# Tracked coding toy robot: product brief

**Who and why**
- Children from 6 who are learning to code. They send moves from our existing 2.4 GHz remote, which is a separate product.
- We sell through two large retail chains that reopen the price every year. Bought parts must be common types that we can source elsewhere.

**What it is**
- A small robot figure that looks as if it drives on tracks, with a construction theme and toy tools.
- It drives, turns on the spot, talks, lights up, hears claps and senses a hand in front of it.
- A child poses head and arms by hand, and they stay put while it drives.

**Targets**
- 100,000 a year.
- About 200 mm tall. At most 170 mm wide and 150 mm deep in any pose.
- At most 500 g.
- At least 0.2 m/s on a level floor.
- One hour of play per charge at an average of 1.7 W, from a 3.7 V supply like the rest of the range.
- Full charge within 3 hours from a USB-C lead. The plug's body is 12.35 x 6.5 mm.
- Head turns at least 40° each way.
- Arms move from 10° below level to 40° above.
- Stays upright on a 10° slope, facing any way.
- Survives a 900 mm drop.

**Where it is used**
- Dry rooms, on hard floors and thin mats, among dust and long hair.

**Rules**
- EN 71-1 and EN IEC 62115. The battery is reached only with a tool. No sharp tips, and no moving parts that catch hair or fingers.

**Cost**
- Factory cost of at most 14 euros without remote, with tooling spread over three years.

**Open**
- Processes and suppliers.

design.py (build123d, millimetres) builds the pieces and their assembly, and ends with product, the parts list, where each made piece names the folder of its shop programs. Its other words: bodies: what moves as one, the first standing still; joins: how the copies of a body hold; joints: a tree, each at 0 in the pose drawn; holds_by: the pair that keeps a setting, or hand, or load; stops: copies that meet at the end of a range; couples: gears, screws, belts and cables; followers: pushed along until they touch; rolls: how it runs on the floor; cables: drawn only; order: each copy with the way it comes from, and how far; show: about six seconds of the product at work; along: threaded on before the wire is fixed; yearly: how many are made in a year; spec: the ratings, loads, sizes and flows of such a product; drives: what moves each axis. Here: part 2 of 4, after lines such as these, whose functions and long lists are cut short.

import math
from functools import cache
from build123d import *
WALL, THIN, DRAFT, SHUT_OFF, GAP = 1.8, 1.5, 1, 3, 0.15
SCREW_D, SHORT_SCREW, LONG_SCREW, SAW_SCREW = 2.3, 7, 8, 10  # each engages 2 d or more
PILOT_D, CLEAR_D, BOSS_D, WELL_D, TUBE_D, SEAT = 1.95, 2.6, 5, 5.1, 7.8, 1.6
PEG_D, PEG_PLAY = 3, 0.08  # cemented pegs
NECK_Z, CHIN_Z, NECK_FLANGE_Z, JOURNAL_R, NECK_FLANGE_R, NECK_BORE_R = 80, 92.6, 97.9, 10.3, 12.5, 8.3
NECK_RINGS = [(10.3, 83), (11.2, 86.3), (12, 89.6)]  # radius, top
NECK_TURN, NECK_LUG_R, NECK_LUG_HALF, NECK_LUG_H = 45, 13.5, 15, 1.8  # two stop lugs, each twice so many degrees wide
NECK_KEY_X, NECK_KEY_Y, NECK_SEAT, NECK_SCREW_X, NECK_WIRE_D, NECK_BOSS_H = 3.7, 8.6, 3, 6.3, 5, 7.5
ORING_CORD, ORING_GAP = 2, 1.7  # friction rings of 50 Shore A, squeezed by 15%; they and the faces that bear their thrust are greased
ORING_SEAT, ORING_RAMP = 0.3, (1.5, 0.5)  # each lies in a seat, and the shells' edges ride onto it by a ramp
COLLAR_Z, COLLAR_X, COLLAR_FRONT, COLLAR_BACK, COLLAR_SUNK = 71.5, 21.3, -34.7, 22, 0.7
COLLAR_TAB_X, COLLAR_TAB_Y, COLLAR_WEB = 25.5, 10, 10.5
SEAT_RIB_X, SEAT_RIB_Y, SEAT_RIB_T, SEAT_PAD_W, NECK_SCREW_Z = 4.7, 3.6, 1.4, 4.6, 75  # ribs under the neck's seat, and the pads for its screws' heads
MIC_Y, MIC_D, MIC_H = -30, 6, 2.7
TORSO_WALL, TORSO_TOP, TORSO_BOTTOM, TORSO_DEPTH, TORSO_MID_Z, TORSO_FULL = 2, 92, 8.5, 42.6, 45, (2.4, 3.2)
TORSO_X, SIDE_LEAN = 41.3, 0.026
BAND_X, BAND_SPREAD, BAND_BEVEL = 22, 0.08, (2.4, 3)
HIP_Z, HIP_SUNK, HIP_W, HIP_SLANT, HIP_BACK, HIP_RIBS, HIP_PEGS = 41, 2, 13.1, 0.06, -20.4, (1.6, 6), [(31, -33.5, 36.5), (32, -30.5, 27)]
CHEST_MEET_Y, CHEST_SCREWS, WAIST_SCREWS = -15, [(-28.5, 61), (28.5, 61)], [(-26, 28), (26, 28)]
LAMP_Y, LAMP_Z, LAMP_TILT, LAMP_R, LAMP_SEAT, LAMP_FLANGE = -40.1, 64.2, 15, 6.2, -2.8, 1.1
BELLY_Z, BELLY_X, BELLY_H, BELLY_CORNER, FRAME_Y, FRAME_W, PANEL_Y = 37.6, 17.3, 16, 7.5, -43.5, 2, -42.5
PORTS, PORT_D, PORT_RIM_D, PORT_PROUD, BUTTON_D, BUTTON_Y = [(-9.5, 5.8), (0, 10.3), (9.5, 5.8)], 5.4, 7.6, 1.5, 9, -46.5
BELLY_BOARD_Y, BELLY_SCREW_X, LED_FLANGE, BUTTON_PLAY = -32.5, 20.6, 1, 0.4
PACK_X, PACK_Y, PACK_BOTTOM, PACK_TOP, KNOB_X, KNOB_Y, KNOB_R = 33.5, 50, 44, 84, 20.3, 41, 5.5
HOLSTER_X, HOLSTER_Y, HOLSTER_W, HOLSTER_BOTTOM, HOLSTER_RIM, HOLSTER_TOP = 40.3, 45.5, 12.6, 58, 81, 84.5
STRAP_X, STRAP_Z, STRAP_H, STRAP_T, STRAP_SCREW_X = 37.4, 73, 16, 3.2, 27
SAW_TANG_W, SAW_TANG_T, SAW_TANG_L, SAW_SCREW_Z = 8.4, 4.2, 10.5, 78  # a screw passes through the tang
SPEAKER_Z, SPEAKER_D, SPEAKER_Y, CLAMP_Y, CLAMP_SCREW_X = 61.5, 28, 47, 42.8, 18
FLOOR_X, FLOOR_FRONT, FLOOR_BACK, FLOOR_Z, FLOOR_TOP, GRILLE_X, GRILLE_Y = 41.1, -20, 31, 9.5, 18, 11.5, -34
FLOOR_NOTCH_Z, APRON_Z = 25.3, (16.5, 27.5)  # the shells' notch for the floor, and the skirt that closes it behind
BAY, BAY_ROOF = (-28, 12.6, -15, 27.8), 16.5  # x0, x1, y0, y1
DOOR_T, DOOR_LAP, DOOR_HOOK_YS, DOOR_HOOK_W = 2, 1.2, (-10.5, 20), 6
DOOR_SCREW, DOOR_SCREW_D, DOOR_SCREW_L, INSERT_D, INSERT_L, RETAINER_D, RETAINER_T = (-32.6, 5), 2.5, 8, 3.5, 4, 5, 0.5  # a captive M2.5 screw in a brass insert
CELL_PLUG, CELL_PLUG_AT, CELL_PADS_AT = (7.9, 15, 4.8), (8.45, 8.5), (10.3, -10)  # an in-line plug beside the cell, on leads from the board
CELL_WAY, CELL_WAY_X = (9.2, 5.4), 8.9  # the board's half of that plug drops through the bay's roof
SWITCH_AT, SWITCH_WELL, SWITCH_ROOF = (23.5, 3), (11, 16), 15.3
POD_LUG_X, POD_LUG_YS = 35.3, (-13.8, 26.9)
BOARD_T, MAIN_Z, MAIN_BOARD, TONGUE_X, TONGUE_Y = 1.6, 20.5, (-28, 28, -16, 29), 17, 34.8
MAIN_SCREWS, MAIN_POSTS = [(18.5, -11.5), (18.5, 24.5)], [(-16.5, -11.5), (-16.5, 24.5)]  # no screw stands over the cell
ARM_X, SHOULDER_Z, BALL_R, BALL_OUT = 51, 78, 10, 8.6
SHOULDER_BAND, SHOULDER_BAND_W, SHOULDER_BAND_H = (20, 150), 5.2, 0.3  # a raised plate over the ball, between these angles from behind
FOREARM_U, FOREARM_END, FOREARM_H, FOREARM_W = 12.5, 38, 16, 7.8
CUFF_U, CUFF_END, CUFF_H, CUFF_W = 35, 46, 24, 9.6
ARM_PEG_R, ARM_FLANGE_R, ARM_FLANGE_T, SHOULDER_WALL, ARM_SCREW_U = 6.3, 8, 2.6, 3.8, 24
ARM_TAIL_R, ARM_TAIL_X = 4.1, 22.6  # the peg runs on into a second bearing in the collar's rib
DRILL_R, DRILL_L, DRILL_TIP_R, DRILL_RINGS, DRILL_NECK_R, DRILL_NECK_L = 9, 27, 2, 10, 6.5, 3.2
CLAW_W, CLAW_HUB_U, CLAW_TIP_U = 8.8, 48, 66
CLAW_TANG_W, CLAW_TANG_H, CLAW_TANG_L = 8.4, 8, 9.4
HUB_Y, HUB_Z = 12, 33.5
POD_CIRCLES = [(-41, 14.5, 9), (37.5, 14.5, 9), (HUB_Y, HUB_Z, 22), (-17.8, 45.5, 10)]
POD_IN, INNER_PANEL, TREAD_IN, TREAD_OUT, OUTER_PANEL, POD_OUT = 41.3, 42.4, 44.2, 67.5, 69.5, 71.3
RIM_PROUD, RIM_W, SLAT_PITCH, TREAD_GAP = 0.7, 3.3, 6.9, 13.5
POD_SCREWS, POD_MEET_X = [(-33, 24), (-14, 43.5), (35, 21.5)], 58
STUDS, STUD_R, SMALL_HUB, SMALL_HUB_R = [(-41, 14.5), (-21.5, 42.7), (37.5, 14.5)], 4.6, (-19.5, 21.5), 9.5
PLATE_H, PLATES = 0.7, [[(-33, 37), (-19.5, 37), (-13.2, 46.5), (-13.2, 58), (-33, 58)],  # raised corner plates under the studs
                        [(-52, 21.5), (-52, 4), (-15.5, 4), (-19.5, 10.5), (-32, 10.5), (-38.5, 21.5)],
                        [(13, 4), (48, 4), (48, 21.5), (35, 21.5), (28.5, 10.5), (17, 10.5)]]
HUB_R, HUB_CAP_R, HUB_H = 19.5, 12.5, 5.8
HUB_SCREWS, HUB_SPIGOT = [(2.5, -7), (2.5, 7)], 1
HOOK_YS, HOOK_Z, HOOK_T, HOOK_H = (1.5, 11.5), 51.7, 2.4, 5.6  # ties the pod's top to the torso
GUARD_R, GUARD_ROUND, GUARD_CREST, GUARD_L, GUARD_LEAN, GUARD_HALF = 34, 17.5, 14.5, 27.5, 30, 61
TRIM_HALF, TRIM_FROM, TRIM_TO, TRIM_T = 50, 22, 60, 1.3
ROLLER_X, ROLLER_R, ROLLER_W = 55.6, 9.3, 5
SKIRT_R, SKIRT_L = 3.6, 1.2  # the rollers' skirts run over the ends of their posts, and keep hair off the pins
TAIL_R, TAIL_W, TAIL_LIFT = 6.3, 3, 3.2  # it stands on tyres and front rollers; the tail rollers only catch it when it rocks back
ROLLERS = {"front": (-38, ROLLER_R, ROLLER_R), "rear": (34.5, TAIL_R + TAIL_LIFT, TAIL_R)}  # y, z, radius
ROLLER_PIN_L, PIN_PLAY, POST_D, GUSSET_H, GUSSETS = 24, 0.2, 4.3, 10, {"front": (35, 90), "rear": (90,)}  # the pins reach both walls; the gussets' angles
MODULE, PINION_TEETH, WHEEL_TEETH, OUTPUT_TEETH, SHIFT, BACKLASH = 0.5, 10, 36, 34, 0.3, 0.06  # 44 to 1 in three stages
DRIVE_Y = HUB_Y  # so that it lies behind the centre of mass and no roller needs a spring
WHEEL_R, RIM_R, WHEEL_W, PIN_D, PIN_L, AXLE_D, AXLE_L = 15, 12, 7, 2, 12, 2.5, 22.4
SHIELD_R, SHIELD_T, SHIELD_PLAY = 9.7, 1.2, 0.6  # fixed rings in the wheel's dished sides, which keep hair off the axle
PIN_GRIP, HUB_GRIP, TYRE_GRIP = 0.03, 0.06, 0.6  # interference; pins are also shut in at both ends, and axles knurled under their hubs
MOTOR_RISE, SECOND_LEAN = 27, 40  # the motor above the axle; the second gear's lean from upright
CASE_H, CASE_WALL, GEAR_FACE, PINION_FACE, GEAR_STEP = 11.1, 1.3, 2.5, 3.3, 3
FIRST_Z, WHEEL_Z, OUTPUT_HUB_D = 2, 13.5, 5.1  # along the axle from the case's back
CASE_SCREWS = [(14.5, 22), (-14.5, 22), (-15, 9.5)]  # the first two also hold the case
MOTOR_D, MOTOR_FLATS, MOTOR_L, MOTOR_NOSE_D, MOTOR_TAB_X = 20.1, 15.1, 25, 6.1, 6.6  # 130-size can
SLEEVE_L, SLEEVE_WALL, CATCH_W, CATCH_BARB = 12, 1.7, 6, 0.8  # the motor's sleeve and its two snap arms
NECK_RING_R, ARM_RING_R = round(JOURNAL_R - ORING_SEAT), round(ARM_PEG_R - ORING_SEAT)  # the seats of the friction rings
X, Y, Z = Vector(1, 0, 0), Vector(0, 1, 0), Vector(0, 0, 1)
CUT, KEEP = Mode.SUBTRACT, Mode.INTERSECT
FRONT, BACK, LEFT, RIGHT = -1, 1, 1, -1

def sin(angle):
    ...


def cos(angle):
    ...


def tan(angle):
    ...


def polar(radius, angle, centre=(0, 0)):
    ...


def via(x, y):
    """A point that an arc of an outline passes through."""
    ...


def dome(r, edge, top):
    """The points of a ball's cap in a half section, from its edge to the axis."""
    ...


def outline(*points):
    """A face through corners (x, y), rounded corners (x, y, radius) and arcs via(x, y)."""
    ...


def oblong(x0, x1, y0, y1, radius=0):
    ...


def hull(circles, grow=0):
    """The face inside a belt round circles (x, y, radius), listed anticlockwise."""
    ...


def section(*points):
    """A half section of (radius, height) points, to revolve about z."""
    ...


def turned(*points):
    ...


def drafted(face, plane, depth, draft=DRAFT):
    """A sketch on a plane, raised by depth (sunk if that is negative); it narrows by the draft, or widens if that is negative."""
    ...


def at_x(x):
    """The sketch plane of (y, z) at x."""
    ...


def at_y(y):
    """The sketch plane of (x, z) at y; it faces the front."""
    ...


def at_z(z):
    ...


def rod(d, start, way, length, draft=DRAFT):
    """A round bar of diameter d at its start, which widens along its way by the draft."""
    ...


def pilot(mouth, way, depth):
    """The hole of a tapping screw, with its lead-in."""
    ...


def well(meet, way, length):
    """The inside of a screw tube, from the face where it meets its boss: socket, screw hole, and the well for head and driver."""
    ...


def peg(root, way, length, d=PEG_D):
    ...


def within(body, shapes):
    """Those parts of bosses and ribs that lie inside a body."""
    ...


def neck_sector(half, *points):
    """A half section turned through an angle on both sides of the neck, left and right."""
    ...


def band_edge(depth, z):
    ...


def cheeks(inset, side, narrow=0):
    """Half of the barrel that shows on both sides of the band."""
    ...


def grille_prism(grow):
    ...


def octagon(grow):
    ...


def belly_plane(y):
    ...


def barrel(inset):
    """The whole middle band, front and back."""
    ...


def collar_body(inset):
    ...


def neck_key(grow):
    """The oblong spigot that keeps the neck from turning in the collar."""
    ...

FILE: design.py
def make_collar():
    with BuildPart() as collar:
        add(collar_body(0))
        add(collar_body(WALL), mode=CUT)
        add(within(collar_body(WALL / 2), rod(MIC_D + 2.4, (0, MIC_Y, COLLAR_Z - 1), Z, 15)))  # the microphone's socket
        webs = [oblong(-COLLAR_X - 1, COLLAR_X + 1, y - 0.55, y + 0.55) for y in (-COLLAR_WEB, COLLAR_WEB)] + [oblong(x - 0.55, x + 0.55, COLLAR_FRONT, COLLAR_BACK + 1) for x in (-COLLAR_WEB, COLLAR_WEB)]
        add(within(collar_body(WALL / 2), [drafted(web, at_z(COLLAR_Z), 18, -0.6) for web in webs]))  # they stiffen the neck's seat
        extrude(at_z(NECK_Z - NECK_SEAT) * oblong(-COLLAR_WEB, COLLAR_WEB, -COLLAR_WEB, COLLAR_WEB), NECK_SEAT - 1)
        seat, half = NECK_Z - NECK_SEAT, SEAT_RIB_T / 2
        across = [oblong(-COLLAR_WEB, COLLAR_WEB, y - half, y + half) for y in (-SEAT_RIB_Y, SEAT_RIB_Y)]
        along = [oblong(x - half, x + half, *sorted((side * SEAT_RIB_Y, side * COLLAR_WEB))) for x in (-SEAT_RIB_X, SEAT_RIB_X) for side in (FRONT, BACK)]
        add([drafted(face, at_z(COLLAR_Z), seat - COLLAR_Z, -0.6) for face in across + along])  # they bridge and edge the key's slot
        pads = [oblong(x - SEAT_PAD_W / 2, x + SEAT_PAD_W / 2, -SEAT_RIB_Y, SEAT_RIB_Y) for x in (-NECK_SCREW_X, NECK_SCREW_X)]
        add([drafted(pad, at_z(NECK_SCREW_Z), seat - NECK_SCREW_Z, -DRAFT) for pad in pads])  # they carry the screws' pull into the ribs
        split(bisect_by=at_z(COLLAR_Z))
        add([drafted(oblong(*sorted((hand * (COLLAR_X - 0.4), hand * COLLAR_TAB_X)), -COLLAR_TAB_Y, COLLAR_TAB_Y), at_z(COLLAR_Z), WALL, 0) for hand in (LEFT, RIGHT)])
        add(rod(MIC_D + 0.08, (0, MIC_Y, COLLAR_Z - 1), Z, MIC_H + 1.2, 0), mode=CUT)
        add(within(collar_body(WALL - 0.1), rod(MIC_D - 1.2, (0, MIC_Y, COLLAR_Z), Z, 15, -DRAFT)), mode=CUT)
        add(drafted(oblong(-2.1, 2.1, MIC_Y - 3.5, MIC_Y - 2, 0.6), at_z(COLLAR_Z + MIC_H), 10, 0), mode=CUT)
        extrude(at_z(NECK_Z) * neck_key(0.1), -NECK_SEAT, mode=CUT)
        with Locations((-NECK_SCREW_X, 0, NECK_Z), (NECK_SCREW_X, 0, NECK_Z)):
            Hole(CLEAR_D / 2, NECK_Z - NECK_SCREW_Z)
    return collar.part


def make_neck():
    foot, top = NECK_Z - NECK_SEAT + 0.2, NECK_FLANGE_Z + WALL
    rings, low = [], NECK_Z
    for radius, high in NECK_RINGS:
        rings += [(radius - 0.6, low), (radius, low + 0.6), (radius, high - 0.5), (radius - 0.7, high - 0.1)]
        low = high + 0.1
    with BuildPart() as neck:
        revolve(section((0, NECK_Z), *rings, (14.5, low + 0.8), (14.5, CHIN_Z - 0.05), (JOURNAL_R, CHIN_Z + 0.05), (JOURNAL_R, NECK_FLANGE_Z - ORING_GAP),
                        (NECK_RING_R, NECK_FLANGE_Z - ORING_GAP + ORING_SEAT), (NECK_RING_R, NECK_FLANGE_Z - 0.02), (NECK_FLANGE_R, NECK_FLANGE_Z + 0.03), (NECK_FLANGE_R, top - 0.1), (NECK_BORE_R + 0.1, top), (NECK_BORE_R - 0.1, NECK_Z + WALL), (0, NECK_Z + WALL)), Axis.Z)
        add(neck_sector(NECK_LUG_HALF, (JOURNAL_R - 0.5, CHIN_Z - 0.5), (NECK_LUG_R, CHIN_Z - 0.5), (NECK_LUG_R, CHIN_Z + NECK_LUG_H - 0.2), (JOURNAL_R - 0.5, CHIN_Z + NECK_LUG_H)))  # stop lugs
        add(drafted(neck_key(0), at_z(NECK_Z), foot - NECK_Z, 2))
        add([rod(3, (0, side * (NECK_KEY_Y - 3.1), NECK_Z), -Z, NECK_SEAT) for side in (FRONT, BACK)] + [rod(NECK_WIRE_D, (0, 0, foot), Z, NECK_SEAT + WALL)], mode=CUT)
        add([rod(BOSS_D, (hand * NECK_SCREW_X, 0, NECK_Z + NECK_BOSS_H), -Z, NECK_BOSS_H - THIN) for hand in (LEFT, RIGHT)])
        add([pilot((hand * NECK_SCREW_X, 0, NECK_Z), Z, 8) for hand in (LEFT, RIGHT)], mode=CUT)
    return neck.part


def make_chest_lens():
    r, back = LAMP_R, LAMP_SEAT
    with BuildPart() as lens:
        revolve(section(*dome(3.2, 0.7, 1.7)[::-1], (3.6, 0.5), (4.1, 1), (4.6, 0.5), (5.2, 1), (r - 0.3, 0.9), (r + 0.82, back), (r + 1.8, back), (r + 1.8, back - LAMP_FLANGE),
                        (r - 0.7, back - LAMP_FLANGE), (r - 1.7, -0.9), (0, -0.2)), Axis.Z)
    return lens.part


def make_belly_frame():
    depth = BELLY_BOARD_Y - FRAME_Y
    with BuildPart() as frame:
        add(drafted(octagon(0.1), belly_plane(BELLY_BOARD_Y), depth, 0.6))
        chamfer(frame.edges().group_by(Axis.Y)[0], 0.4)
        add([drafted(hull([(hand * BELLY_SCREW_X, 0, 2.9), (hand * (BELLY_X - 3), 0, 4.5)]), belly_plane(BELLY_BOARD_Y), WALL, 0) for hand in (LEFT, RIGHT)])
        add(drafted(octagon(-1.1), belly_plane(BELLY_BOARD_Y), BELLY_BOARD_Y - PANEL_Y, 0.6), mode=CUT)
        add(drafted(octagon(-FRAME_W), belly_plane(BELLY_BOARD_Y), 15, 0), mode=CUT)
        add([rod(CLEAR_D, (hand * BELLY_SCREW_X, BELLY_BOARD_Y, BELLY_Z), -Y, 5, 0) for hand in (LEFT, RIGHT)], mode=CUT)
    return frame.part


def make_belly_panel():
    """Built about the button's axis, with its face on z = 0."""
    depth = BELLY_BOARD_Y - PANEL_Y
    with BuildPart() as panel:
        extrude(octagon(-1.35), -SEAT)
        for radius in (7.4, 9.5, 11.6):
            revolve(section((radius - 0.6, 0.1), (radius - 0.2, -0.5), (radius + 0.2, -0.5), (radius + 0.6, 0.1)), Axis.Z, mode=CUT)
        for x, y in PORTS:
            add([rod(PORT_RIM_D, (x, y, -0.5), Z, PORT_PROUD + 0.5, -2), rod(PORT_RIM_D + 0.3, (x, y, -SEAT), -Z, depth - SEAT - LED_FLANGE, -0.6)])
        add([rod(3, (hand * 8, -7, -SEAT), -Z, depth - SEAT, -DRAFT) for hand in (LEFT, RIGHT)])  # legs that the board presses on
        add([rod(PORT_D - 0.1, (x, y, 2), -Z, depth + 2, 0.55) for x, y in PORTS], mode=CUT)
        Hole(BUTTON_D / 2 + 0.2)
    return panel.part


TACT_H, TACT_TRAVEL = 5, 0.25  # 6 x 6 x 5 tactile switch


def make_button():
    """Built with the flange's front on z = 0."""
    top, stem, r = PANEL_Y + SEAT - BUTTON_Y, BELLY_BOARD_Y - TACT_H - BUTTON_PLAY - PANEL_Y - SEAT, BUTTON_D / 2
    with BuildPart() as button:
        revolve(section((0, top), (r - 0.1, top, 1), (r, 0), (r + 1, 0), (r + 1, -1.2), (r - 1.2, -1.2), (r - 1.35, top - 1.7), (1.45, top - 1.7), (1.35, -stem), (0, -stem)), Axis.Z)
    return button.part


def belly_board_outline():
    top = LAMP_Z - BELLY_Z + 4
    return outline((16, -12, 1), (16, -4.5, 1), (24.3, -4.5, 1), (24.3, 4.5, 1), (16, 4.5, 1), (16, top, 1), (-16, top, 1), (-16, 4.5, 1), (-24.3, 4.5, 1), (-24.3, -4.5, 1), (-16, -4.5, 1), (-16, -12, 1))


def make_belly_board():
    with BuildPart() as board:
        extrude(belly_board_outline(), BOARD_T)
        with Locations((-BELLY_SCREW_X, 0), (BELLY_SCREW_X, 0)):
            Hole(CLEAR_D / 2)
    return board.part


def hip_strip(x0, x1, top, slant=BAND_SPREAD, draft=0.6):
    """A strip of the figure's own left hip, between two offsets from the band."""
    edge = band_edge(-FLOOR_FRONT, HIP_Z) + BAND_BEVEL[0] + 0.1
    low = 5
    return drafted(outline((edge + x0 + BAND_SPREAD * (top - HIP_Z), top), (edge + x0 + BAND_SPREAD * (low - HIP_Z), low), (edge + x1 + slant * (low - HIP_Z), low), (edge + x1 + slant * (top - HIP_Z), top)), at_y(HIP_BACK), 25, draft)


def make_left_hip_cover():
    first, second = HIP_RIBS
    with BuildPart() as cover:
        add(hip_strip(0, HIP_W, HIP_Z - 0.4, HIP_SLANT))
        add(cheeks(0.2, FRONT), mode=KEEP)
        with BuildPart(mode=Mode.PRIVATE) as beads:
            add(hip_strip(first - 0.7, second + 0.7, HIP_Z - 3.1))
            add(hip_strip(first + 0.75, second - 0.75, HIP_Z - 4.7, draft=-0.6), mode=CUT)
        add(within(cheeks(-0.6, FRONT), beads.part))
        add(cheeks(HIP_SUNK - 0.15, FRONT), mode=CUT)
        add(within(cheeks(1, FRONT), [rod(PEG_D - 0.2, (x, y, z), -Y, 8) for x, y, z in HIP_PEGS]))
    return cover.part


def make_right_hip_cover():
    return mirror(make_left_hip_cover(), Plane.YZ)


def make_pack_knob():
    with BuildPart() as knob:
        revolve(section((0, 0), (KNOB_R, 0), *dome(KNOB_R - 0.1, 1.3, 3.7)), Axis.Z)
        add(peg((0, 0, 0), -Z, 3.5))
    return knob.part


def holster(hand, grow):
    half = HOLSTER_W / 2 + grow
    return oblong(hand * HOLSTER_X - half, hand * HOLSTER_X + half, HOLSTER_Y - half, HOLSTER_Y + half, 2.5 + grow)


def saw_tang(grow=0):
    return oblong(-SAW_TANG_W / 2 - grow, SAW_TANG_W / 2 + grow, -SAW_TANG_T / 2 - grow, SAW_TANG_T / 2 + grow)


SAW_SCREW_Y = HOLSTER_Y + HOLSTER_W / 2 - 0.03  # the holster's back


def saw_pilots():
    return [pilot((hand * HOLSTER_X, SAW_SCREW_Y + 0.02, SAW_SCREW_Z), -Y, SAW_SCREW + 0.8) for hand in (LEFT, RIGHT)]


def make_tool_rack():
    with BuildPart() as rack:
        add(drafted(oblong(-STRAP_X, STRAP_X, PACK_Y - 0.04, PACK_Y + STRAP_T), at_z(HOLSTER_RIM), -STRAP_H, 0.55))
        add(drafted(oblong(-SPEAKER_D / 2, SPEAKER_D / 2, PACK_Y - 2, PACK_Y + 6), at_z(STRAP_Z), -STRAP_H, -30), mode=CUT)  # leaves the sound holes free
        for hand in (LEFT, RIGHT):
            mouth = Plane((hand * HOLSTER_X, HOLSTER_Y, HOLSTER_TOP))
            add([drafted(holster(hand, 0), at_z(HOLSTER_RIM), HOLSTER_BOTTOM - HOLSTER_RIM, 0.55), drafted(holster(hand, 0.3), at_z(HOLSTER_RIM), HOLSTER_TOP - HOLSTER_RIM, 2)])
            add(drafted(holster(hand, -1.6), at_z(HOLSTER_BOTTOM), HOLSTER_TOP - HOLSTER_BOTTOM - WALL, 0.55), mode=CUT)
            add(drafted(oblong(-2.4, 2.4, 0.9 - HOLSTER_W / 2, HOLSTER_W / 2 - 0.9), mouth.offset(-1), SAW_SCREW_Z - 1.6 - HOLSTER_TOP))  # the screw's bosses
            add(drafted(saw_tang(0.08), mouth, -SAW_TANG_L, -0.55), mode=CUT)
            add(rod(CLEAR_D, (hand * STRAP_SCREW_X, PACK_Y - 1, STRAP_Z), Y, 5, 0), mode=CUT)
        add(saw_pilots(), mode=CUT)
    return rack.part


def make_toy_saw():
    """Soft, so that it neither cuts nor snaps off. Stands on its holster at z = 0, with its tip toward +x."""
    half = SAW_TANG_W / 2
    grip = outline((half - 0.5, -SAW_TANG_L), (half, 1 - SAW_TANG_L), (half, 0), (6.2, 3.4), (6.2, 11), (-6.2, 11), (-6.2, 3.4), (-half, 0), (-half, 1 - SAW_TANG_L), (0.5 - half, -SAW_TANG_L))
    blade = outline((7.6, 13), (6.4, 16), (8.4, 18), (5.8, 19.5), (7.8, 22.6), (4.4, 22.6), (5.6, 27), (1.6, 23.6), (0.6, 25), (-1.8, 21.8), (-3.6, 22.6), (-4.4, 18.8), (-6.8, 18.6), (-6, 15.5), (-7.6, 13))
    with BuildPart() as saw:
        for way in (1, -1):
            add([drafted(grip, at_y(0), SAW_TANG_T / 2 * way, 3), drafted(oblong(-8.6, 8.6, 10.8, 13.8, 1.2), at_y(0), 3 * way, 3), drafted(blade, at_y(0), 1.2 * way, 0)])
            face = Plane((0, -SAW_TANG_T / 2 * way, 6), z_dir=-Y * way)
            add(face * turned((0, -0.5), (3.7, -0.5), (3.4, 0.7, 0.4), (0, 0.7)))  # a ring on the grip
            add(face * turned((0, -0.8), (1.9, -0.8), (2.3, 0.8), (0, 0.8)), mode=CUT)
        add(rod(SCREW_D + 0.1, (0, -SAW_TANG_T, SAW_SCREW_Z - HOLSTER_TOP), Y, 2 * SAW_TANG_T, 0), mode=CUT)
    return saw.part


def make_speaker_clamp():
    r, reach = SPEAKER_D / 2, SPEAKER_Y - 1.1 - CLAMP_Y
    with BuildPart() as clamp:
        extrude(hull([(-CLAMP_SCREW_X, 0, 3), (0, -0.1, r + 0.4), (CLAMP_SCREW_X, 0, 3), (0, 0.1, r + 0.4)]), SEAT)
        add(rod(2 * r - 0.1, (0, 0, 0), -Z, reach, -DRAFT))
        Hole(r - 1.5)
        with Locations((-CLAMP_SCREW_X, 0), (CLAMP_SCREW_X, 0)):
            Hole(CLEAR_D / 2)
    return clamp.part


# ---------------------------------------------------------------- floor
def tray(inset):
    return drafted(oblong(inset - FLOOR_X, FLOOR_X - inset, FLOOR_FRONT + inset, FLOOR_BACK - inset, 2.5 - inset), at_z(FLOOR_TOP), FLOOR_Z + inset - FLOOR_TOP)


def floor_boxes(grow, bottom):
    """The battery bay and the switch's well, grown from their insides."""
    x0, x1, y0, y1 = BAY
    (x, y), (w, l) = SWITCH_AT, SWITCH_WELL
    return [drafted(oblong(x0 - grow, x1 + grow, y0 - grow, y1 + grow, 1 + grow), at_z(BAY_ROOF + grow), bottom - BAY_ROOF - grow, -DRAFT),
            drafted(oblong(x - w / 2 - grow, x + w / 2 + grow, y - l / 2 - grow, y + l / 2 + grow, 2 + grow), at_z(SWITCH_ROOF + grow), bottom - SWITCH_ROOF - grow, -3)]


def floor_gaps():
    """Gaps in the walls: for the door's hooks, and behind the grille."""
    half = DOOR_HOOK_W / 2 + 0.3
    return [*[drafted(oblong(BAY[1], BAY[1] + 3, y - half, y + half), at_z(FLOOR_Z + WALL), 10, -2) for y in DOOR_HOOK_YS],
            drafted(oblong(-GRILLE_X - 0.8, GRILLE_X + 0.8, FLOOR_FRONT - 0.3, FLOOR_FRONT + 2.5), at_z(FLOOR_Z + 2.6), 10, -2)]


def door_outline(grow=0):
    """The door laps over the bay's mouth, but for the edge with the hooks, and has an ear for the screw."""
    (x0, x1, y0, y1), (x, y) = BAY, DOOR_SCREW
    left, front, back = x0 - DOOR_LAP, y0 - DOOR_LAP, y1 + DOOR_LAP
    door = outline((x1 - 0.1, front, 1), (x1 - 0.1, back, 1), (left, back, 1.5), (left, y + 10, 4), (x - 3.4, y + 3, 3), (x - 3.4, y - 3, 3), (left, y - 10, 4), (left, front, 1.5))
    return Face(door.outer_wire().offset_2d(grow)) if grow else door


def floor_fences():
    """The walls that rise into the shells' notch, beside and between the pods' lugs."""
    (front, back), top = POD_LUG_YS, FLOOR_NOTCH_Z - 0.35
    gable = outline((-40, FLOOR_TOP), (40, FLOOR_TOP), (40, top - 40 * tan(SHUT_OFF)), (0, top), (-40, top - 40 * tan(SHUT_OFF)))
    plans = [oblong(*sorted((hand * x0, hand * x1)), y0, y1) for hand in (LEFT, RIGHT)
             for x0, x1, y0, y1 in ((FLOOR_X - WALL, FLOOR_X, front + 4.6, back - 4.6), (WAIST_SCREWS[1][0], FLOOR_X - 1.2, FLOOR_FRONT, FLOOR_FRONT + WALL))]
    return within(drafted(gable, at_x(-45), 90, 0), [drafted(plan, at_z(FLOOR_TOP), FLOOR_NOTCH_Z - FLOOR_TOP, 0.55) for plan in plans])


def make_floor():
    inside, insert = FLOOR_Z + WALL - 0.3, FLOOR_Z + RETAINER_T
    lugs = [(hand * POD_LUG_X, y) for hand in (LEFT, RIGHT) for y in POD_LUG_YS]
    with BuildPart() as floor:
        add(tray(0))
        add(tray(WALL), mode=CUT)
        add(floor_boxes(SEAT, inside))
        add(floor_gaps(), mode=CUT)
        add(floor_fences())
        extrude(at_z(FLOOR_Z) * door_outline(0.25 + THIN), -DOOR_T)  # the door lies flush in a rim, so that no nail gets under it
        add(drafted(door_outline(0.25), at_z(FLOOR_Z), -DOOR_T, -DRAFT), mode=CUT)
        with BuildPart(mode=Mode.PRIVATE) as grille:
            add(grille_prism(0))
            add(barrel(0.5), mode=KEEP)
            add(barrel(0.5 + SEAT), mode=CUT)
            with BuildSketch(at_z(5)):
                with Locations((0, GRILLE_Y + 6.8)), GridLocations(4, 1, 4, 1):
                    SlotOverall(7, 1.8, rotation=90)
            extrude(amount=20, mode=CUT)
        add(grille.part)
        add([rod(BOSS_D + 0.6, (x, y, FLOOR_TOP), -Z, FLOOR_TOP - inside) for x, y in lugs] + [rod(BOSS_D, (x, y, MAIN_Z), -Z, MAIN_Z - inside) for x, y in MAIN_SCREWS])
        add([post for x, y in MAIN_POSTS for post in (rod(3.8, (x, y, MAIN_Z), -Z, MAIN_Z - inside), peg((x, y, MAIN_Z), Z, BOARD_T + 1, CLEAR_D - 0.3))])
        add(rod(2 * INSERT_D + 0.2, (*DOOR_SCREW, FLOOR_TOP - 0.3), -Z, FLOOR_TOP - 0.3 - inside))
        add([drafted(oblong(x - 4.5, x + 4.5, FLOOR_FRONT, FLOOR_FRONT + WALL), at_z(FLOOR_TOP), z + 3.5 - FLOOR_TOP, 0.55) for x, z in WAIST_SCREWS])
        add(floor_boxes(0, FLOOR_Z), mode=CUT)
        add([rod(RETAINER_D + 0.4, (*DOOR_SCREW, insert), -Z, RETAINER_T, 0), rod(INSERT_D, (*DOOR_SCREW, insert), Z, INSERT_L + 0.5, -0.55), rod(DOOR_SCREW_D + 0.5, (*DOOR_SCREW, insert), Z, INSERT_L + 2.3, -DRAFT)], mode=CUT)
        (x, y), (w, l, _) = CELL_PLUG_AT, CELL_PLUG
        add(drafted(oblong(x - w / 2 - 1.4, x - w / 2 - 0.2, y - l / 2, y + l / 2), at_z(BAY_ROOF + 0.5), -4.3))  # keeps the cell off its plug
        add([pilot((x, y, FLOOR_TOP), -Z, 7) for x, y in lugs] + [pilot((x, y, MAIN_Z), -Z, 9) for x, y in MAIN_SCREWS], mode=CUT)
        add([rod(CLEAR_D, (x, FLOOR_FRONT - 1, z), Y, 4, 0) for x, z in WAIST_SCREWS], mode=CUT)
        with BuildSketch(at_z(FLOOR_Z + 4)):
            with Locations(SWITCH_AT):
                Rectangle(2.5, 5)
            with Locations((CELL_WAY_X, CELL_PADS_AT[1])):  # for the cell's plug and leads
                Rectangle(*CELL_WAY)
        extrude(amount=6, mode=CUT)
    return floor.part


def make_battery_door():
    x0, x1, y0, y1 = BAY
    edge, ledge = x1 - 0.1, FLOOR_Z + WALL
    hook = outline((edge - 1.8, FLOOR_Z), (edge, FLOOR_Z), (edge, ledge + 0.1), (edge + 2.5, ledge + 0.2), (edge + 2.5, ledge + 1.4), (edge - 1.7, ledge + 1.8))
    with BuildPart() as door:
        extrude(at_z(FLOOR_Z) * door_outline(), -DOOR_T)
        add(drafted(oblong(x0 + 0.2, edge, y0 + 0.2, y1 - 0.2, 1.4), at_z(FLOOR_Z), 1.7, 3))  # a rib all round
        add(drafted(oblong(x0 + 1.5, edge - 1.3, y0 + 1.5, y1 - 1.5, 0.5), at_z(FLOOR_Z), 1.7, -3), mode=CUT)
        add([drafted(hook, at_y(y + DOOR_HOOK_W / 2), DOOR_HOOK_W, 0) for y in DOOR_HOOK_YS])
        with Locations((*DOOR_SCREW, FLOOR_Z)):
            Hole(DOOR_SCREW_D / 2 + 0.2)
    return door.part


def make_main_board():
    x0, x1, y0, y1 = MAIN_BOARD
    with BuildPart() as board:  # the tongue behind carries the charger
        extrude(outline((x0, y0, 2), (x1, y0, 2), (x1, y1, 2), (TONGUE_X, y1, 2), (TONGUE_X, TONGUE_Y, 2), (-TONGUE_X, TONGUE_Y, 2), (-TONGUE_X, y1, 2), (x0, y1, 2)), BOARD_T)
        with Locations(*MAIN_SCREWS, *MAIN_POSTS):
            Hole(CLEAR_D / 2)
    return board.part


# ---------------------------------------------------------------- arms, drawn as left arms about the shoulder's axis
OUTER, INNER = 1, -1
ARM_FACE = ARM_X - TORSO_X  # from the arm's seam to the torso's side
ARM_FLANGE = ARM_FACE + SHOULDER_WALL + ORING_GAP
TOOL_V = -FOREARM_H / 2


def arm_block(points, width, way, inset, bevel):
    """One half of a block of the arm, from its (u, v) outline."""
    shape = outline(*[(-u, v, *radius) for u, v, *radius in points])
    with BuildPart() as block:
        add(drafted(Face(shape.outer_wire().offset_2d(-inset, kind=Kind.INTERSECTION)) if inset else shape, at_x(0), way * (width - inset)))
        if bevel:
            chamfer(block.edges().group_by(Axis.X)[-1 if way > 0 else 0].filter_by(lambda e: abs(e.tangent_at().Y) > 0.99), bevel - 0.6 * inset)
    return block.part


def shoulder_ball(inset, way):
    r, w = BALL_R - inset, (BALL_OUT if way == OUTER else ARM_FACE) - inset
    ball = [(0, 0), (r, 0), (r - 0.4, w - 0.5, 5.6 - inset), (3.8, w - 0.5), (3.4, w), (0, w)] if way == OUTER else [(0, 0), (r, 0), (r - 0.4, w, 1.8 - inset), (0, w)]
    return Plane((0, 0, 0), z_dir=X * way) * turned(*ball)


@cache
def arm_body(inset, way, cuff):
    with BuildPart() as body:
        add(shoulder_ball(inset, way))
        add(arm_block([(2, -1), (FOREARM_U + 4, -1), (FOREARM_U + 4, -11), (2, -7)], 5.6, way, inset, 0))
        add(arm_block([(FOREARM_U, 0), (FOREARM_END + 2 * cuff, 0), (FOREARM_END + 2 * cuff, -FOREARM_H), (FOREARM_U + 5, -FOREARM_H), (FOREARM_U, 5 - FOREARM_H)], FOREARM_W, way, inset, 2))
        if cuff:
            top, bottom = TOOL_V + CUFF_H / 2, TOOL_V - CUFF_H / 2
            with BuildPart(mode=Mode.PRIVATE) as block:
                add(arm_block([(CUFF_U, top), (CUFF_END, top), (CUFF_END, bottom), (CUFF_U, bottom)], CUFF_W, way, inset, 0))
                fillet(block.edges().group_by(Axis.X)[-1 if way > 0 else 0].filter_by(lambda e: abs(e.tangent_at().Y) > 0.99), 4.5 - inset)
            add(block.part)
    return body.part


def tool_hole(way, cuff):
    """Half of the hole in the wrist that the tool's neck lies in."""
    if cuff:
        return rod(2 * DRILL_NECK_R + 0.15, (0, -CUFF_END - 1, TOOL_V), Y, 3.2, 0)
    half = CLAW_TANG_H / 2 + 0.1
    return drafted(oblong(-FOREARM_END - 1, 2.2 - FOREARM_END, TOOL_V - half, TOOL_V + half), at_x(-way), way * (CLAW_TANG_W / 2 + 1.1), 0)


ARM_SCREWS = [(0, 0), (-ARM_SCREW_U, TOOL_V)]


def arm_peg():
    """The shoulder's peg: a thick root, the journal, the ring's seat, the flange and the tail."""
    face, seat, back, end = ARM_FACE, ARM_FLANGE - ORING_GAP, ARM_FLANGE + ARM_FLANGE_T, ARM_X - ARM_TAIL_X
    return Plane((0, 0, 0), z_dir=-X) * turned(
        (0, face - 2.4), (BALL_R - 1, face - 2.4), (BALL_R - 1, face - 1), (ARM_PEG_R + 1, face), (ARM_PEG_R, face, 0.5), (ARM_PEG_R, seat), (ARM_RING_R, seat + ORING_SEAT), (ARM_RING_R, ARM_FLANGE - 0.03),
        (ARM_FLANGE_R, ARM_FLANGE + 0.03), (ARM_FLANGE_R - 0.1, back), (ARM_RING_R, back), (ARM_TAIL_R + 0.05, end - 3), (ARM_TAIL_R, end - 0.3), (ARM_TAIL_R - 0.3, end), (0, end))


def arm_half(way, cuff):
    with BuildPart() as half:
        add(arm_body(0, way, cuff))
        wedge = outline((0, 0), *[polar(2 * BALL_R, angle) for angle in (SHOULDER_BAND[0], 90, SHOULDER_BAND[1])])
        add(within(shoulder_ball(-SHOULDER_BAND_H, way), drafted(wedge, at_x(0), way * SHOULDER_BAND_W, 2)))
        for angle in (-18, 6):  # the shoulder's studs run on to the seam
            add(Plane((0, *polar(BALL_R + SHOULDER_BAND_H - 0.9, 90 + angle)), z_dir=X * way) * turned((0, 0), (1.5, 0), (1.4, 3.6, 1.3), (0, 3.6)))
        add(arm_body(THIN, way, cuff), mode=CUT)
        add(tool_hole(way, cuff), mode=CUT)
        if way == OUTER:
            add(within(arm_body(THIN / 2, way, cuff), [rod(BOSS_D, (0, y, z), X, 12) for y, z in ARM_SCREWS]))
            add([pilot((0, y, z), X, 6.2) for y, z in ARM_SCREWS], mode=CUT)
            add(drafted(oblong(-FOREARM_END + 6, -FOREARM_U - 7, TOOL_V - 1.6, TOOL_V + 1.6, 1), at_x(FOREARM_W - 0.2), 0.7, 20))  # a raised strip
        else:
            add([rod(TUBE_D, (1, y, z), -X, width + 0.3, 0.55) for (y, z), width in zip(ARM_SCREWS, (ARM_FACE, FOREARM_W))])
            add(arm_peg())
            add([well((0, y, z), -X, ARM_X) for y, z in ARM_SCREWS], mode=CUT)
    return half.part


def make_left_arm_outer():
    return arm_half(OUTER, False)


def make_left_arm_inner():
    return arm_half(INNER, False)


def make_right_arm_outer():
    return mirror(arm_half(OUTER, True), Plane.YZ)


def make_right_arm_inner():
    return mirror(arm_half(INNER, True), Plane.YZ)


def drill_bore(grow=0):
    return turned((0, -DRILL_NECK_L), (DRILL_NECK_R - 1.2 + grow, -DRILL_NECK_L), (DRILL_NECK_R - 1.35 + grow, 6), (0.7 + grow, DRILL_L - 5), (0, DRILL_L - 5 + grow))


def make_drill():
    """Along z, with its base on the cuff at z = 0."""
    pitch = (DRILL_L - DRILL_TIP_R - 2.5) / DRILL_RINGS
    radius = lambda z: DRILL_R - (DRILL_R - DRILL_TIP_R) * (z / (DRILL_L - DRILL_TIP_R)) ** 1.15
    rings = [point for z in (1.5 + k * pitch for k in range(DRILL_RINGS)) for point in ((radius(z), z), (radius(z) - 0.7, z + 0.2), (radius(z) - 0.8, z + 0.6), (radius(z + 0.9), z + 0.9))]
    with BuildPart() as drill:
        revolve(section((0, -DRILL_NECK_L), (DRILL_NECK_R, -DRILL_NECK_L), (DRILL_NECK_R + 1, 0.05 - DRILL_NECK_L), (DRILL_NECK_R + 1, -THIN - 0.25), (DRILL_NECK_R, -THIN - 0.15), (DRILL_NECK_R, 0), (DRILL_R, 0.1), (DRILL_R, 1.2), *rings,
                        *dome(DRILL_TIP_R, DRILL_L - DRILL_TIP_R, DRILL_L)), Axis.Z)
        for way in (1, -1):  # slanted flutes, straight so that the mould halves lift off
            start, end = Vector(way * (DRILL_R + 0.4), way * 2.5, -0.5), Vector(way * (DRILL_TIP_R + 1.3), -way * 0.8, DRILL_L - 4)
            add(rod(3.6, start, end - start, (end - start).length, -2.2), mode=CUT)
        add(drill_bore(), mode=CUT)
    return drill.part


def claw_room(grow=0):
    r = CLAW_W - 2 + grow
    return drafted(oblong(-r, r, -CLAW_HUB_U - r + 0.6, -CLAW_HUB_U + r + 0.6, 4.5), at_z(-FOREARM_H - 2), FOREARM_H + 0.6 + grow, 1)


def claw_block(plan, height, edge):
    """A plan raised from the claw's middle, with its far edge rounded."""
    with BuildPart() as block:
        add(drafted(plan, at_z(TOOL_V), height))
        fillet(block.edges().group_by(Axis.Z)[-1 if height > 0 else 0], edge)
    return block.part


def claw_hub():
    return oblong(-CLAW_W, CLAW_W, 0.6 - CLAW_HUB_U - CLAW_W, -FOREARM_END - 0.1, 5.5)


def finger_gap():
    gap = drafted(oblong(-CLAW_TIP_U - 1, -CLAW_HUB_U - 5.5, TOOL_V - 0.3, TOOL_V + 0.8), at_x(1), CLAW_W, -1)
    return gap - drafted(Pos(0, -0.2) * claw_hub(), at_z(TOOL_V - 2), 4, 0)


def make_claw():
    """In the left arm's frame: a hub, a thumb on the inside and two fingers on the outside."""
    hub, tip, w, mid = -CLAW_HUB_U, -CLAW_TIP_U, CLAW_W, at_z(TOOL_V)
    jaw = lambda s: outline((s * (w - 0.1), hub - 1), (s * (w - 0.1), tip + 4, 3), (s * (w - 2.6), tip, 1.2), (s * 2.4, tip, 0.9), (s * 2.4, tip + 3.6, 0.9), (s * (w - 4), tip + 6), (s * (w - 4.2), hub - 1))
    neck, head, end = CLAW_TANG_W / 2, FOREARM_W - THIN - 0.2, -FOREARM_END
    tang = outline((neck, end - 3), (neck, end + THIN + 0.2), (head, end + THIN + 0.2), (head, end + CLAW_TANG_L), (-head, end + CLAW_TANG_L), (-head, end + THIN + 0.2), (-neck, end + THIN + 0.2), (-neck, end - 3))
    with BuildPart() as claw:
        for up, hub_h, finger_h, thumb_h in ((1, 8.2, 7.6, 7), (-1, 8.2, 6.8, 1.5)):
            add([claw_block(claw_hub(), up * hub_h, 0.5), claw_block(jaw(OUTER), up * finger_h, 0.6), claw_block(jaw(INNER), up * thumb_h, 0.6), drafted(tang, mid, up * CLAW_TANG_H / 2, 0.55)])
        add(Pos(0, hub + 0.6, 0) * turned((0, 0), (6.3, 0), *dome(6, 1.2, 1.7)))
        add(claw_room(), mode=CUT)
        add([drafted(core, at_z(TOOL_V + CLAW_TANG_H / 2 - 2), -FOREARM_H, -DRAFT) for core in (oblong(2 - neck, neck - 2, end - 4, end + 5), oblong(2 - head, head - 2, end + THIN + 2.2, end + CLAW_TANG_L - 2))], mode=CUT)
        add(finger_gap(), mode=CUT)
    return claw.part


# ---------------------------------------------------------------- pods, drawn as the left one
CASE_PLACE = Plane((TREAD_IN, DRIVE_Y, WHEEL_R), x_dir=Y, z_dir=X).location  # the drive's frame: z along the axle

GUARD_PLACE = Plane((OUTER_PANEL, HUB_Y, HUB_Z), x_dir=(0, sin(GUARD_LEAN), cos(GUARD_LEAN)), z_dir=X).location


def motor_outline(grow):
    r, flat = MOTOR_D / 2 + grow, MOTOR_FLATS / 2 + grow
    x = math.sqrt(r * r - flat * flat)
    return Pos(0, MOTOR_RISE) * outline((x, -flat), via(r, 0), (x, flat), (-x, flat), via(-r, 0), (-x, -flat))


def sector(half, grow=0):
    """The wedge of the mudguard about its own x; it narrows toward the torso, as the mould needs."""
    apex = -grow / sin(half)
    return drafted(outline((apex, 0), polar(70, -half, (apex, 0)), (70, 0), polar(70, half, (apex, 0))), at_z(8), -42, 2)


def pod_lip(x, way):
    """The lip of a wall that the tread lies on."""
    with BuildPart() as lip:
        add(drafted(hull(POD_CIRCLES, -THIN - 0.05), at_x(x), 2.5 * way, 3))
        add(drafted(hull(POD_CIRCLES, -THIN - 1.35), at_x(x), 2.5 * way, -1), mode=CUT)
        add(drafted(oblong(DRIVE_Y - TREAD_GAP, DRIVE_Y + TREAD_GAP, 0, 12), at_x(x - 4), 8, 0), mode=CUT)
    return lip.part


def roller_end(way):
    """The face of the post that reaches a roller along +x or -x."""
    return ROLLER_X - way * (ROLLER_W / 2 + 0.25)


def roller_posts(x, way):
    """The posts of a wall that carry the rollers' pins, with their gussets."""
    length, posts = abs(roller_end(way) - x), []
    gusset = within(drafted(oblong(0, GUSSET_H + 1, -0.65, 0.65), at_z(length), -length - 0.5, -0.55),
                    drafted(outline((0, -0.5), (GUSSET_H, -0.5), (GUSSET_H - 0.1, 1), (POST_D / 2 - 0.2, length - SKIRT_L - 0.6), (0, length - SKIRT_L - 0.6)), at_y(2), 4, 0))
    for end, (y, z, _) in ROLLERS.items():
        posts.append(rod(POST_D, (roller_end(way), y, z), -X * way, length + 0.5, 0.55))
        posts += [Plane((x, y, z), x_dir=(0, cos(angle), sin(angle)), z_dir=X * way) * gusset for angle in GUSSETS[end]]
    return posts


ROLLER_PIN_X = (TREAD_IN + TREAD_OUT - ROLLER_PIN_L) / 2  # its inner end


def pin_holes(way, depth, grip=0):
    """Holes for the rollers' pins: tight over the length grip, at the post's root, or else with play for the scatter between two walls."""
    r, tight = PIN_D / 2 + (0.01 if grip else PIN_PLAY / 2), (PIN_D - PIN_GRIP) / 2
    mouth = r + (depth - grip) * tan(0.55)
    end = [(r, depth - grip - 0.2), (tight, depth - grip), (tight, depth)] if grip else [(r, depth)]
    return [Plane((roller_end(way), y, z), z_dir=-X * way) * turned((0, 0), (mouth + 0.25, 0), (mouth, 0.4), *end, (0, depth)) for y, z, _ in ROLLERS.values()]


HOOK_X = TORSO_X - TORSO_WALL - 0.45  # its face behind the torso's wall


def pod_hook():
    post, tip = HOOK_Z + HOOK_T, HOOK_X - 2.2
    side = outline((INNER_PANEL + 0.1, HOOK_Z), (INNER_PANEL + 0.1, post), (HOOK_X, post), (HOOK_X - 0.1, HOOK_Z + HOOK_H), (tip, HOOK_Z + HOOK_H - 0.1), (tip, HOOK_Z + 0.1))
    return within(drafted(oblong(*HOOK_YS, HOOK_Z - 1, HOOK_Z + HOOK_H + 1), at_x(TREAD_IN), -10), drafted(side, at_y(20), 40, 0))


def make_left_inner_wall():
    lug_end = POD_LUG_X - 3.6
    with BuildPart() as wall:
        add(drafted(hull(POD_CIRCLES, RIM_PROUD), at_x(TREAD_IN), POD_IN - TREAD_IN, 2))
        chamfer(wall.edges().group_by(Axis.X)[0], 0.8)
        add(drafted(hull(POD_CIRCLES, RIM_PROUD - RIM_W), at_x(POD_IN), INNER_PANEL - POD_IN, 20), mode=CUT)
        add(within(GUARD_PLACE * sector(GUARD_HALF - 2), rod(2 * (GUARD_R - WALL - 0.1), (INNER_PANEL, HUB_Y, HUB_Z), X, WALL, 0)))  # carries the mudguard's edge
        add([pod_lip(TREAD_IN, 1), pod_hook()])
        add([rod(TUBE_D, (POD_MEET_X + 1, y, z), -X, POD_MEET_X + 1.5 - TREAD_IN, 0.55) for y, z in POD_SCREWS])
        add(roller_posts(TREAD_IN, 1))
        for y in POD_LUG_YS:  # lugs that lie on the floor's bosses
            add(drafted(oblong(y - 4.1, y + 4.1, FLOOR_TOP, FLOOR_TOP + WALL), at_x(INNER_PANEL), lug_end - INNER_PANEL, 0.55))
            add([drafted(outline((INNER_PANEL + 0.2, FLOOR_TOP + 1), (INNER_PANEL + 0.2, FLOOR_TOP + 6), (lug_end + 3, FLOOR_TOP + 1)), at_y(y + side * 3.3 + 0.6), 1.2, 0) for side in (FRONT, BACK)])
            add(rod(CLEAR_D, (POD_LUG_X, y, FLOOR_TOP - 1), Z, 4, 0), mode=CUT)
        add([well((POD_MEET_X, y, z), -X, 20) for y, z in POD_SCREWS], mode=CUT)
        add(pin_holes(1, roller_end(1) - ROLLER_PIN_X, 3), mode=CUT)
        add([CASE_PLACE * drafted(motor_outline(SLEEVE_WALL + 0.2), at_z(0), -4, 0)] + [CASE_PLACE * rod(CLEAR_D, (x, y, 1), -Z, 5, 0) for x, y in CASE_SCREWS[:2]], mode=CUT)
    return wall.part


def make_right_inner_wall():
    return mirror(make_left_inner_wall(), Plane.YZ)


def wheel_shield(root, way):
    """A fixed ring about the axle, from its root in a wall along +z or -z into the wheel's dished side."""
    tip = WHEEL_Z + WHEEL_W / 2 - way * (0.8 + SHIELD_PLAY)
    return turned((SHIELD_R - SHIELD_T, tip), (SHIELD_R, tip), (SHIELD_R + 0.1, root), (SHIELD_R - SHIELD_T - 0.1, root))


def make_left_outer_wall():
    boss, r = WHEEL_Z + WHEEL_W + 0.5, AXLE_D / 2 + 0.15
    with BuildPart() as wall:
        add(drafted(hull(POD_CIRCLES, RIM_PROUD), at_x(TREAD_OUT), POD_OUT - TREAD_OUT, 3))
        fillet(wall.edges().group_by(Axis.X)[-1], 1.6)
        add(drafted(hull(POD_CIRCLES, RIM_PROUD - RIM_W + 0.5), at_x(POD_OUT), OUTER_PANEL - POD_OUT, 15), mode=CUT)
        add(within(drafted(hull(POD_CIRCLES, -1), at_x(TREAD_OUT), 5, 0), [drafted(outline(*plate), at_x(OUTER_PANEL), PLATE_H, 15) for plate in PLATES]))
        with BuildPart(mode=Mode.PRIVATE) as guard_room:
            add(GUARD_PLACE * sector(GUARD_HALF, 0.2))
            add(GUARD_PLACE * turned((0, -40), (HUB_R + 1.3, -40), (HUB_R + 1.3, -0.6), (HUB_R + 0.7, 0), (0, 0)), mode=CUT)
        add(guard_room.part, mode=CUT)
        add(pod_lip(TREAD_OUT, -1))
        add([rod(BOSS_D, (POD_MEET_X, y, z), X, TREAD_OUT - POD_MEET_X + 0.5) for y, z in POD_SCREWS] + roller_posts(TREAD_OUT, -1))
        add([pilot((POD_MEET_X, y, z), X, 10) for y, z in POD_SCREWS] + pin_holes(-1, ROLLER_PIN_X + ROLLER_PIN_L + 0.4 - roller_end(-1)), mode=CUT)
        add(CASE_PLACE * rod(AXLE_D + 3.5, (0, 0, boss), Z, TREAD_OUT - TREAD_IN - boss + 0.5, 3))  # the axle's outer bearing, greased; it runs at 0.02 m/s
        add(CASE_PLACE * wheel_shield(TREAD_OUT - TREAD_IN + 0.5, -1))
        add(CASE_PLACE * turned((0, boss), (r + 0.5, boss), (r, boss + 0.5), (r, AXLE_Z + AXLE_L + 0.7), (0, AXLE_Z + AXLE_L + 0.7)), mode=CUT)
        add([rod(PEG_D + PEG_PLAY, (TREAD_OUT - 0.1, y, z), X, 5, 0) for y, z in STUDS + [SMALL_HUB]], mode=CUT)
        add([GUARD_PLACE * rod(TUBE_D, (x, y, -HUB_SPIGOT - SEAT), Z, SEAT) for x, y in HUB_SCREWS])
        add([GUARD_PLACE * well((x, y, -HUB_SPIGOT), -Z, 3) for x, y in HUB_SCREWS], mode=CUT)
    return wall.part


def make_right_outer_wall():
    return mirror(make_left_outer_wall(), Plane.YZ)


def roller_slots():
    half = ROLLER_W / 2 + 0.6
    return [drafted(oblong(-x, x, y - reach, y + reach), at_z(13), -13, -DRAFT) for y, _, r in ROLLERS.values() for x, reach in ((half, r + 0.5), (half + SKIRT_L, SKIRT_R + 0.5))]


def make_tread():
    """A rigid slatted strip, the same for both pods; its middle is x = 0."""
    half, belt = (TREAD_OUT - TREAD_IN) / 2, hull(POD_CIRCLES).outer_wire()
    nose_y, nose_z, nose_r = POD_CIRCLES[0]
    first, count = belt.param_at_point(polar(nose_r, 174, (nose_y, nose_z))), round(belt.length / SLAT_PITCH)
    seams = [belt.position_at((first + k / count) % 1) for k in range(count)]
    seams = [p for p in seams if p.Y > 13 or abs(p.X - DRIVE_Y) > TREAD_GAP + 2 and all(abs(p.X - y) > r + 2 for y, _, r in ROLLERS.values())]
    with BuildPart() as tread:
        for way in (1, -1):
            add(drafted(hull(POD_CIRCLES, 0.06), at_x(0), way * half, 0.55))
        add([drafted(hull(POD_CIRCLES, -THIN - 0.1), at_x(0), way * half, -0.55) for way in (1, -1)], mode=CUT)
        add([Plane((0, p.X, p.Y), z_dir=X) * turned((0, -half), (0.56, -half), (0.42, 0), (0.56, half), (0, half)) for p in seams], mode=CUT)
        add([drafted(oblong(DRIVE_Y - TREAD_GAP, DRIVE_Y + TREAD_GAP, 0, 10), at_x(0), way * half, -0.55) for way in (1, -1)], mode=CUT)
        add(roller_slots(), mode=CUT)
    return tread.part


def guard_arc(inset, angle):
    return polar(GUARD_ROUND - inset, angle, (GUARD_R - GUARD_ROUND, -GUARD_CREST))


def guard_body(inset):
    return turned((0, -GUARD_L), (GUARD_R - inset + 0.25, -GUARD_L), guard_arc(inset, 1), via(*guard_arc(inset, 45)), guard_arc(inset, 86), (0, guard_arc(inset, 86)[1]))


def hub_body(inset):
    return turned((0, 0), (HUB_R - inset, 0), (HUB_R - inset - 0.1, 2.4 - inset / 2), (HUB_R - 2.6 - inset / 2, 3.9 - inset), (HUB_CAP_R + 0.4 - inset, 4.1 - inset), (HUB_CAP_R - inset, HUB_H - inset, 1 - inset / 2), (0, HUB_H - inset))


def trim_pegs():
    radius = guard_arc(0, (TRIM_FROM + TRIM_TO) / 2 + 6)[0]
    return [polar(radius, angle) for angle in (12 - TRIM_HALF, TRIM_HALF - 12)]


def make_mudguard():
    """The big false hub with the hood over it; the hood's middle lies toward +x."""
    with BuildPart() as guard:
        add(guard_body(0))
        add(guard_body(WALL - 0.1), mode=CUT)
        add(sector(GUARD_HALF), mode=KEEP)
        add(hub_body(0))
        add(hub_body(THIN), mode=CUT)
        add([rod(BOSS_D, (x, y, -HUB_SPIGOT), Z, HUB_H) for x, y in HUB_SCREWS])
        add([pilot((x, y, -HUB_SPIGOT), Z, 5.9) for x, y in HUB_SCREWS] + [rod(PEG_D + PEG_PLAY, (x, y, 3), -Z, 12, 0) for x, y in trim_pegs()], mode=CUT)
    return guard.part


def make_mudguard_trim():
    middle = (TRIM_FROM + TRIM_TO) / 2
    with BuildPart() as trim:
        revolve(Rot(0, 0, -TRIM_HALF) * section(guard_arc(-0.05, TRIM_FROM), via(*guard_arc(-0.05, middle)), guard_arc(-0.05, TRIM_TO), guard_arc(-TRIM_T, TRIM_TO - 2), via(*guard_arc(-TRIM_T, middle)), guard_arc(-TRIM_T, TRIM_FROM + 3)), Axis.Z, 2 * TRIM_HALF)
        for angle in (-24, -8, 8, 24):  # false vents
            (r0, z0), (r1, z1) = guard_arc(-TRIM_T - 0.7, middle - 9), guard_arc(-TRIM_T - 0.7, middle + 9)
            start, end = Vector(*polar(r0, angle), z0), Vector(*polar(r1, angle), z1)
            add(rod(1.7, start, end - start, (end - start).length, 0), mode=CUT)
        add(within(guard_body(-0.6), [peg((x, y, 3), -Z, 8) for x, y in trim_pegs()]))
    return trim.part


def make_small_hub():
    r = SMALL_HUB_R
    with BuildPart() as hub:
        revolve(section((0, 0), (r, 0), (r - 0.1, 2.4, 1), (r - 2.4, 2.4), (r - 3, 1.4), (r - 4, 1.4), (r - 4.4, 2.3, 0.6), (3.3, 2.3), (3, 3, 0.4), (0, 3)), Axis.Z)
        add(peg((0, 0, 0), -Z, 3.5))
    return hub.part


def make_stud():
    with BuildPart() as stud:
        revolve(section((0, 0), (STUD_R, 0), (STUD_R - 0.15, 2.2, 1.3), (0, 2.2)), Axis.Z)
        add(drafted(oblong(-2.6, 2.6, -0.5, 0.5), at_z(1.7), 1, -10), mode=CUT)  # a false screw slot
        add(peg((0, 0, 0), -Z, 3.5))
    return stud.part


def make_roller():
    r, w, bore = ROLLER_R, ROLLER_W / 2, PIN_D / 2 + 0.12
    end, inside = w + SKIRT_L, POST_D / 2 + 0.35
    with BuildPart() as roller:
        revolve(section((bore, -w), (inside, -w), (inside + 0.1, -end), (SKIRT_R - 0.1, -end), (SKIRT_R, -1), (r - 3.2, -1), (r - 3, -w), (r - 1.7, -w), via(r, 0),
                        (r - 1.7, w), (r - 3, w), (r - 3.2, 1), (SKIRT_R, 1), (SKIRT_R - 0.1, end), (inside + 0.1, end), (inside, w), (bore, w)), Axis.Z)
    return roller.part


def make_tail_roller():
    r, w, disc, bore = TAIL_R, ROLLER_W / 2, TAIL_W / 2, PIN_D / 2 + 0.12
    end, inside = w + SKIRT_L, POST_D / 2 + 0.35
    with BuildPart() as roller:
        revolve(section((bore, -w), (inside, -w), (inside + 0.1, -end), (SKIRT_R - 0.1, -end), (SKIRT_R, -disc), (r - 1, -disc), via(r, 0),
                        (r - 1, disc), (SKIRT_R, disc), (SKIRT_R - 0.1, end), (inside + 0.1, end), (inside, w), (bore, w)), Axis.Z)
    return roller.part


# ---------------------------------------------------------------- wheel drive, about its axle
STAGE, LAST_STAGE = MODULE * (PINION_TEETH + WHEEL_TEETH) / 2, MODULE * (PINION_TEETH + OUTPUT_TEETH) / 2
SECOND_AT = polar(LAST_STAGE, 90 - SECOND_LEAN)
MOTOR_AT = (0, MOTOR_RISE)


def bearing_to(a, b):
    return math.degrees(math.atan2(b[1] - a[1], b[0] - a[0]))


FIRST_AT = polar(STAGE, bearing_to(SECOND_AT, MOTOR_AT) + math.degrees(math.acos(math.dist(SECOND_AT, MOTOR_AT) / 2 / STAGE)), SECOND_AT)
SECOND_Z, OUTPUT_Z = FIRST_Z + GEAR_STEP, FIRST_Z + 2 * GEAR_STEP
CASE_CIRCLES = [(0, 0, 10.5), (*SECOND_AT, 11.1), (*CASE_SCREWS[0], 3.2), (5.5, MOTOR_RISE + 3.5, 6), (-5.5, MOTOR_RISE + 3.5, 6), (*CASE_SCREWS[1], 3.2), (*CASE_SCREWS[2], 3.2)]


def meshed(driver_at, driver_turn, at, teeth):
    """How a wheel is turned so that a gap faces its pinion's tooth."""
    line = bearing_to(driver_at, at)
    return line + 180 + 180 / teeth + (line - driver_turn) * PINION_TEETH / teeth


def toothed(teeth):
    """An involute gear with a tooth on +x; pinions are shifted out and wheels in."""
    shift = SHIFT if teeth == PINION_TEETH else -SHIFT
    pitch = MODULE * teeth / 2
    base, root, tip = pitch * cos(20), pitch + MODULE * (shift - 1.25), pitch + MODULE * (shift + (0.85 if shift > 0 else 1))
    involute = lambda angle: math.tan(angle) - angle

    def half(radius):
        thick = MODULE * (math.pi / 2 + 2 * shift * tan(20)) - BACKLASH
        return math.degrees(thick / (2 * pitch) + involute(math.radians(20)) - involute(math.acos(min(base / radius, 1))))

    start = max(base, root + 0.1)
    middle, points = (start + tip) / 2 - 0.05, []
    for k in range(teeth):
        at = lambda radius, way: polar(radius, 360 * k / teeth + way * half(radius))
        points += [at(root, -1), at(start, -1), via(*at(middle, -1)), at(tip, -1), at(tip, 1), via(*at(middle, 1)), at(start, 1), at(root, 1)]
    return outline(*points)


def bore(d, bottom, top):
    """A through hole with a lead-in at both ends."""
    return turned((0, bottom), (d / 2 + 0.2, bottom), (d / 2, bottom + 0.3), (d / 2, top - 0.3), (d / 2 + 0.2, top), (0, top))


def make_pinion():
    with BuildPart() as pinion:
        extrude(toothed(PINION_TEETH), PINION_FACE)
        add(bore(PIN_D - HUB_GRIP, 0, PINION_FACE), mode=CUT)
    return pinion.part


def make_compound_gear():
    with BuildPart() as gear:
        extrude(toothed(WHEEL_TEETH), GEAR_FACE)
        extrude(at_z(GEAR_FACE) * toothed(PINION_TEETH), PINION_FACE)
        revolve(section((3.4, GEAR_FACE), (3.6, THIN), (6.7, THIN), (6.9, GEAR_FACE)), Axis.Z, mode=CUT)
        add(bore(PIN_D + 0.12, 0, GEAR_FACE + PINION_FACE), mode=CUT)
    return gear.part


def make_output_gear():
    face, length = PINION_FACE - 0.4, WHEEL_Z - OUTPUT_Z - 0.1
    with BuildPart() as gear:
        extrude(toothed(OUTPUT_TEETH), face)
        add(peg((0, 0, 0), Z, length, OUTPUT_HUB_D))  # runs in the cover
        revolve(section((3.2, face), (3.4, THIN), (6.2, THIN), (6.4, face)), Axis.Z, mode=CUT)
        add(bore(AXLE_D - HUB_GRIP, 0, length), mode=CUT)
    return gear.part


AXLE_Z, AXLE_CHAMFER = 1, (0.2, 0.3)  # its end runs on the floor of the case's hole


def make_axle():
    r, (across, along) = AXLE_D / 2, AXLE_CHAMFER
    with BuildPart() as axle:  # knurled under the gear and the wheel, drawn plain
        revolve(section((0, 0), (r - across, 0), (r, along), (r, AXLE_L - along), (r - across, AXLE_L), (0, AXLE_L)), Axis.Z)
    return axle.part
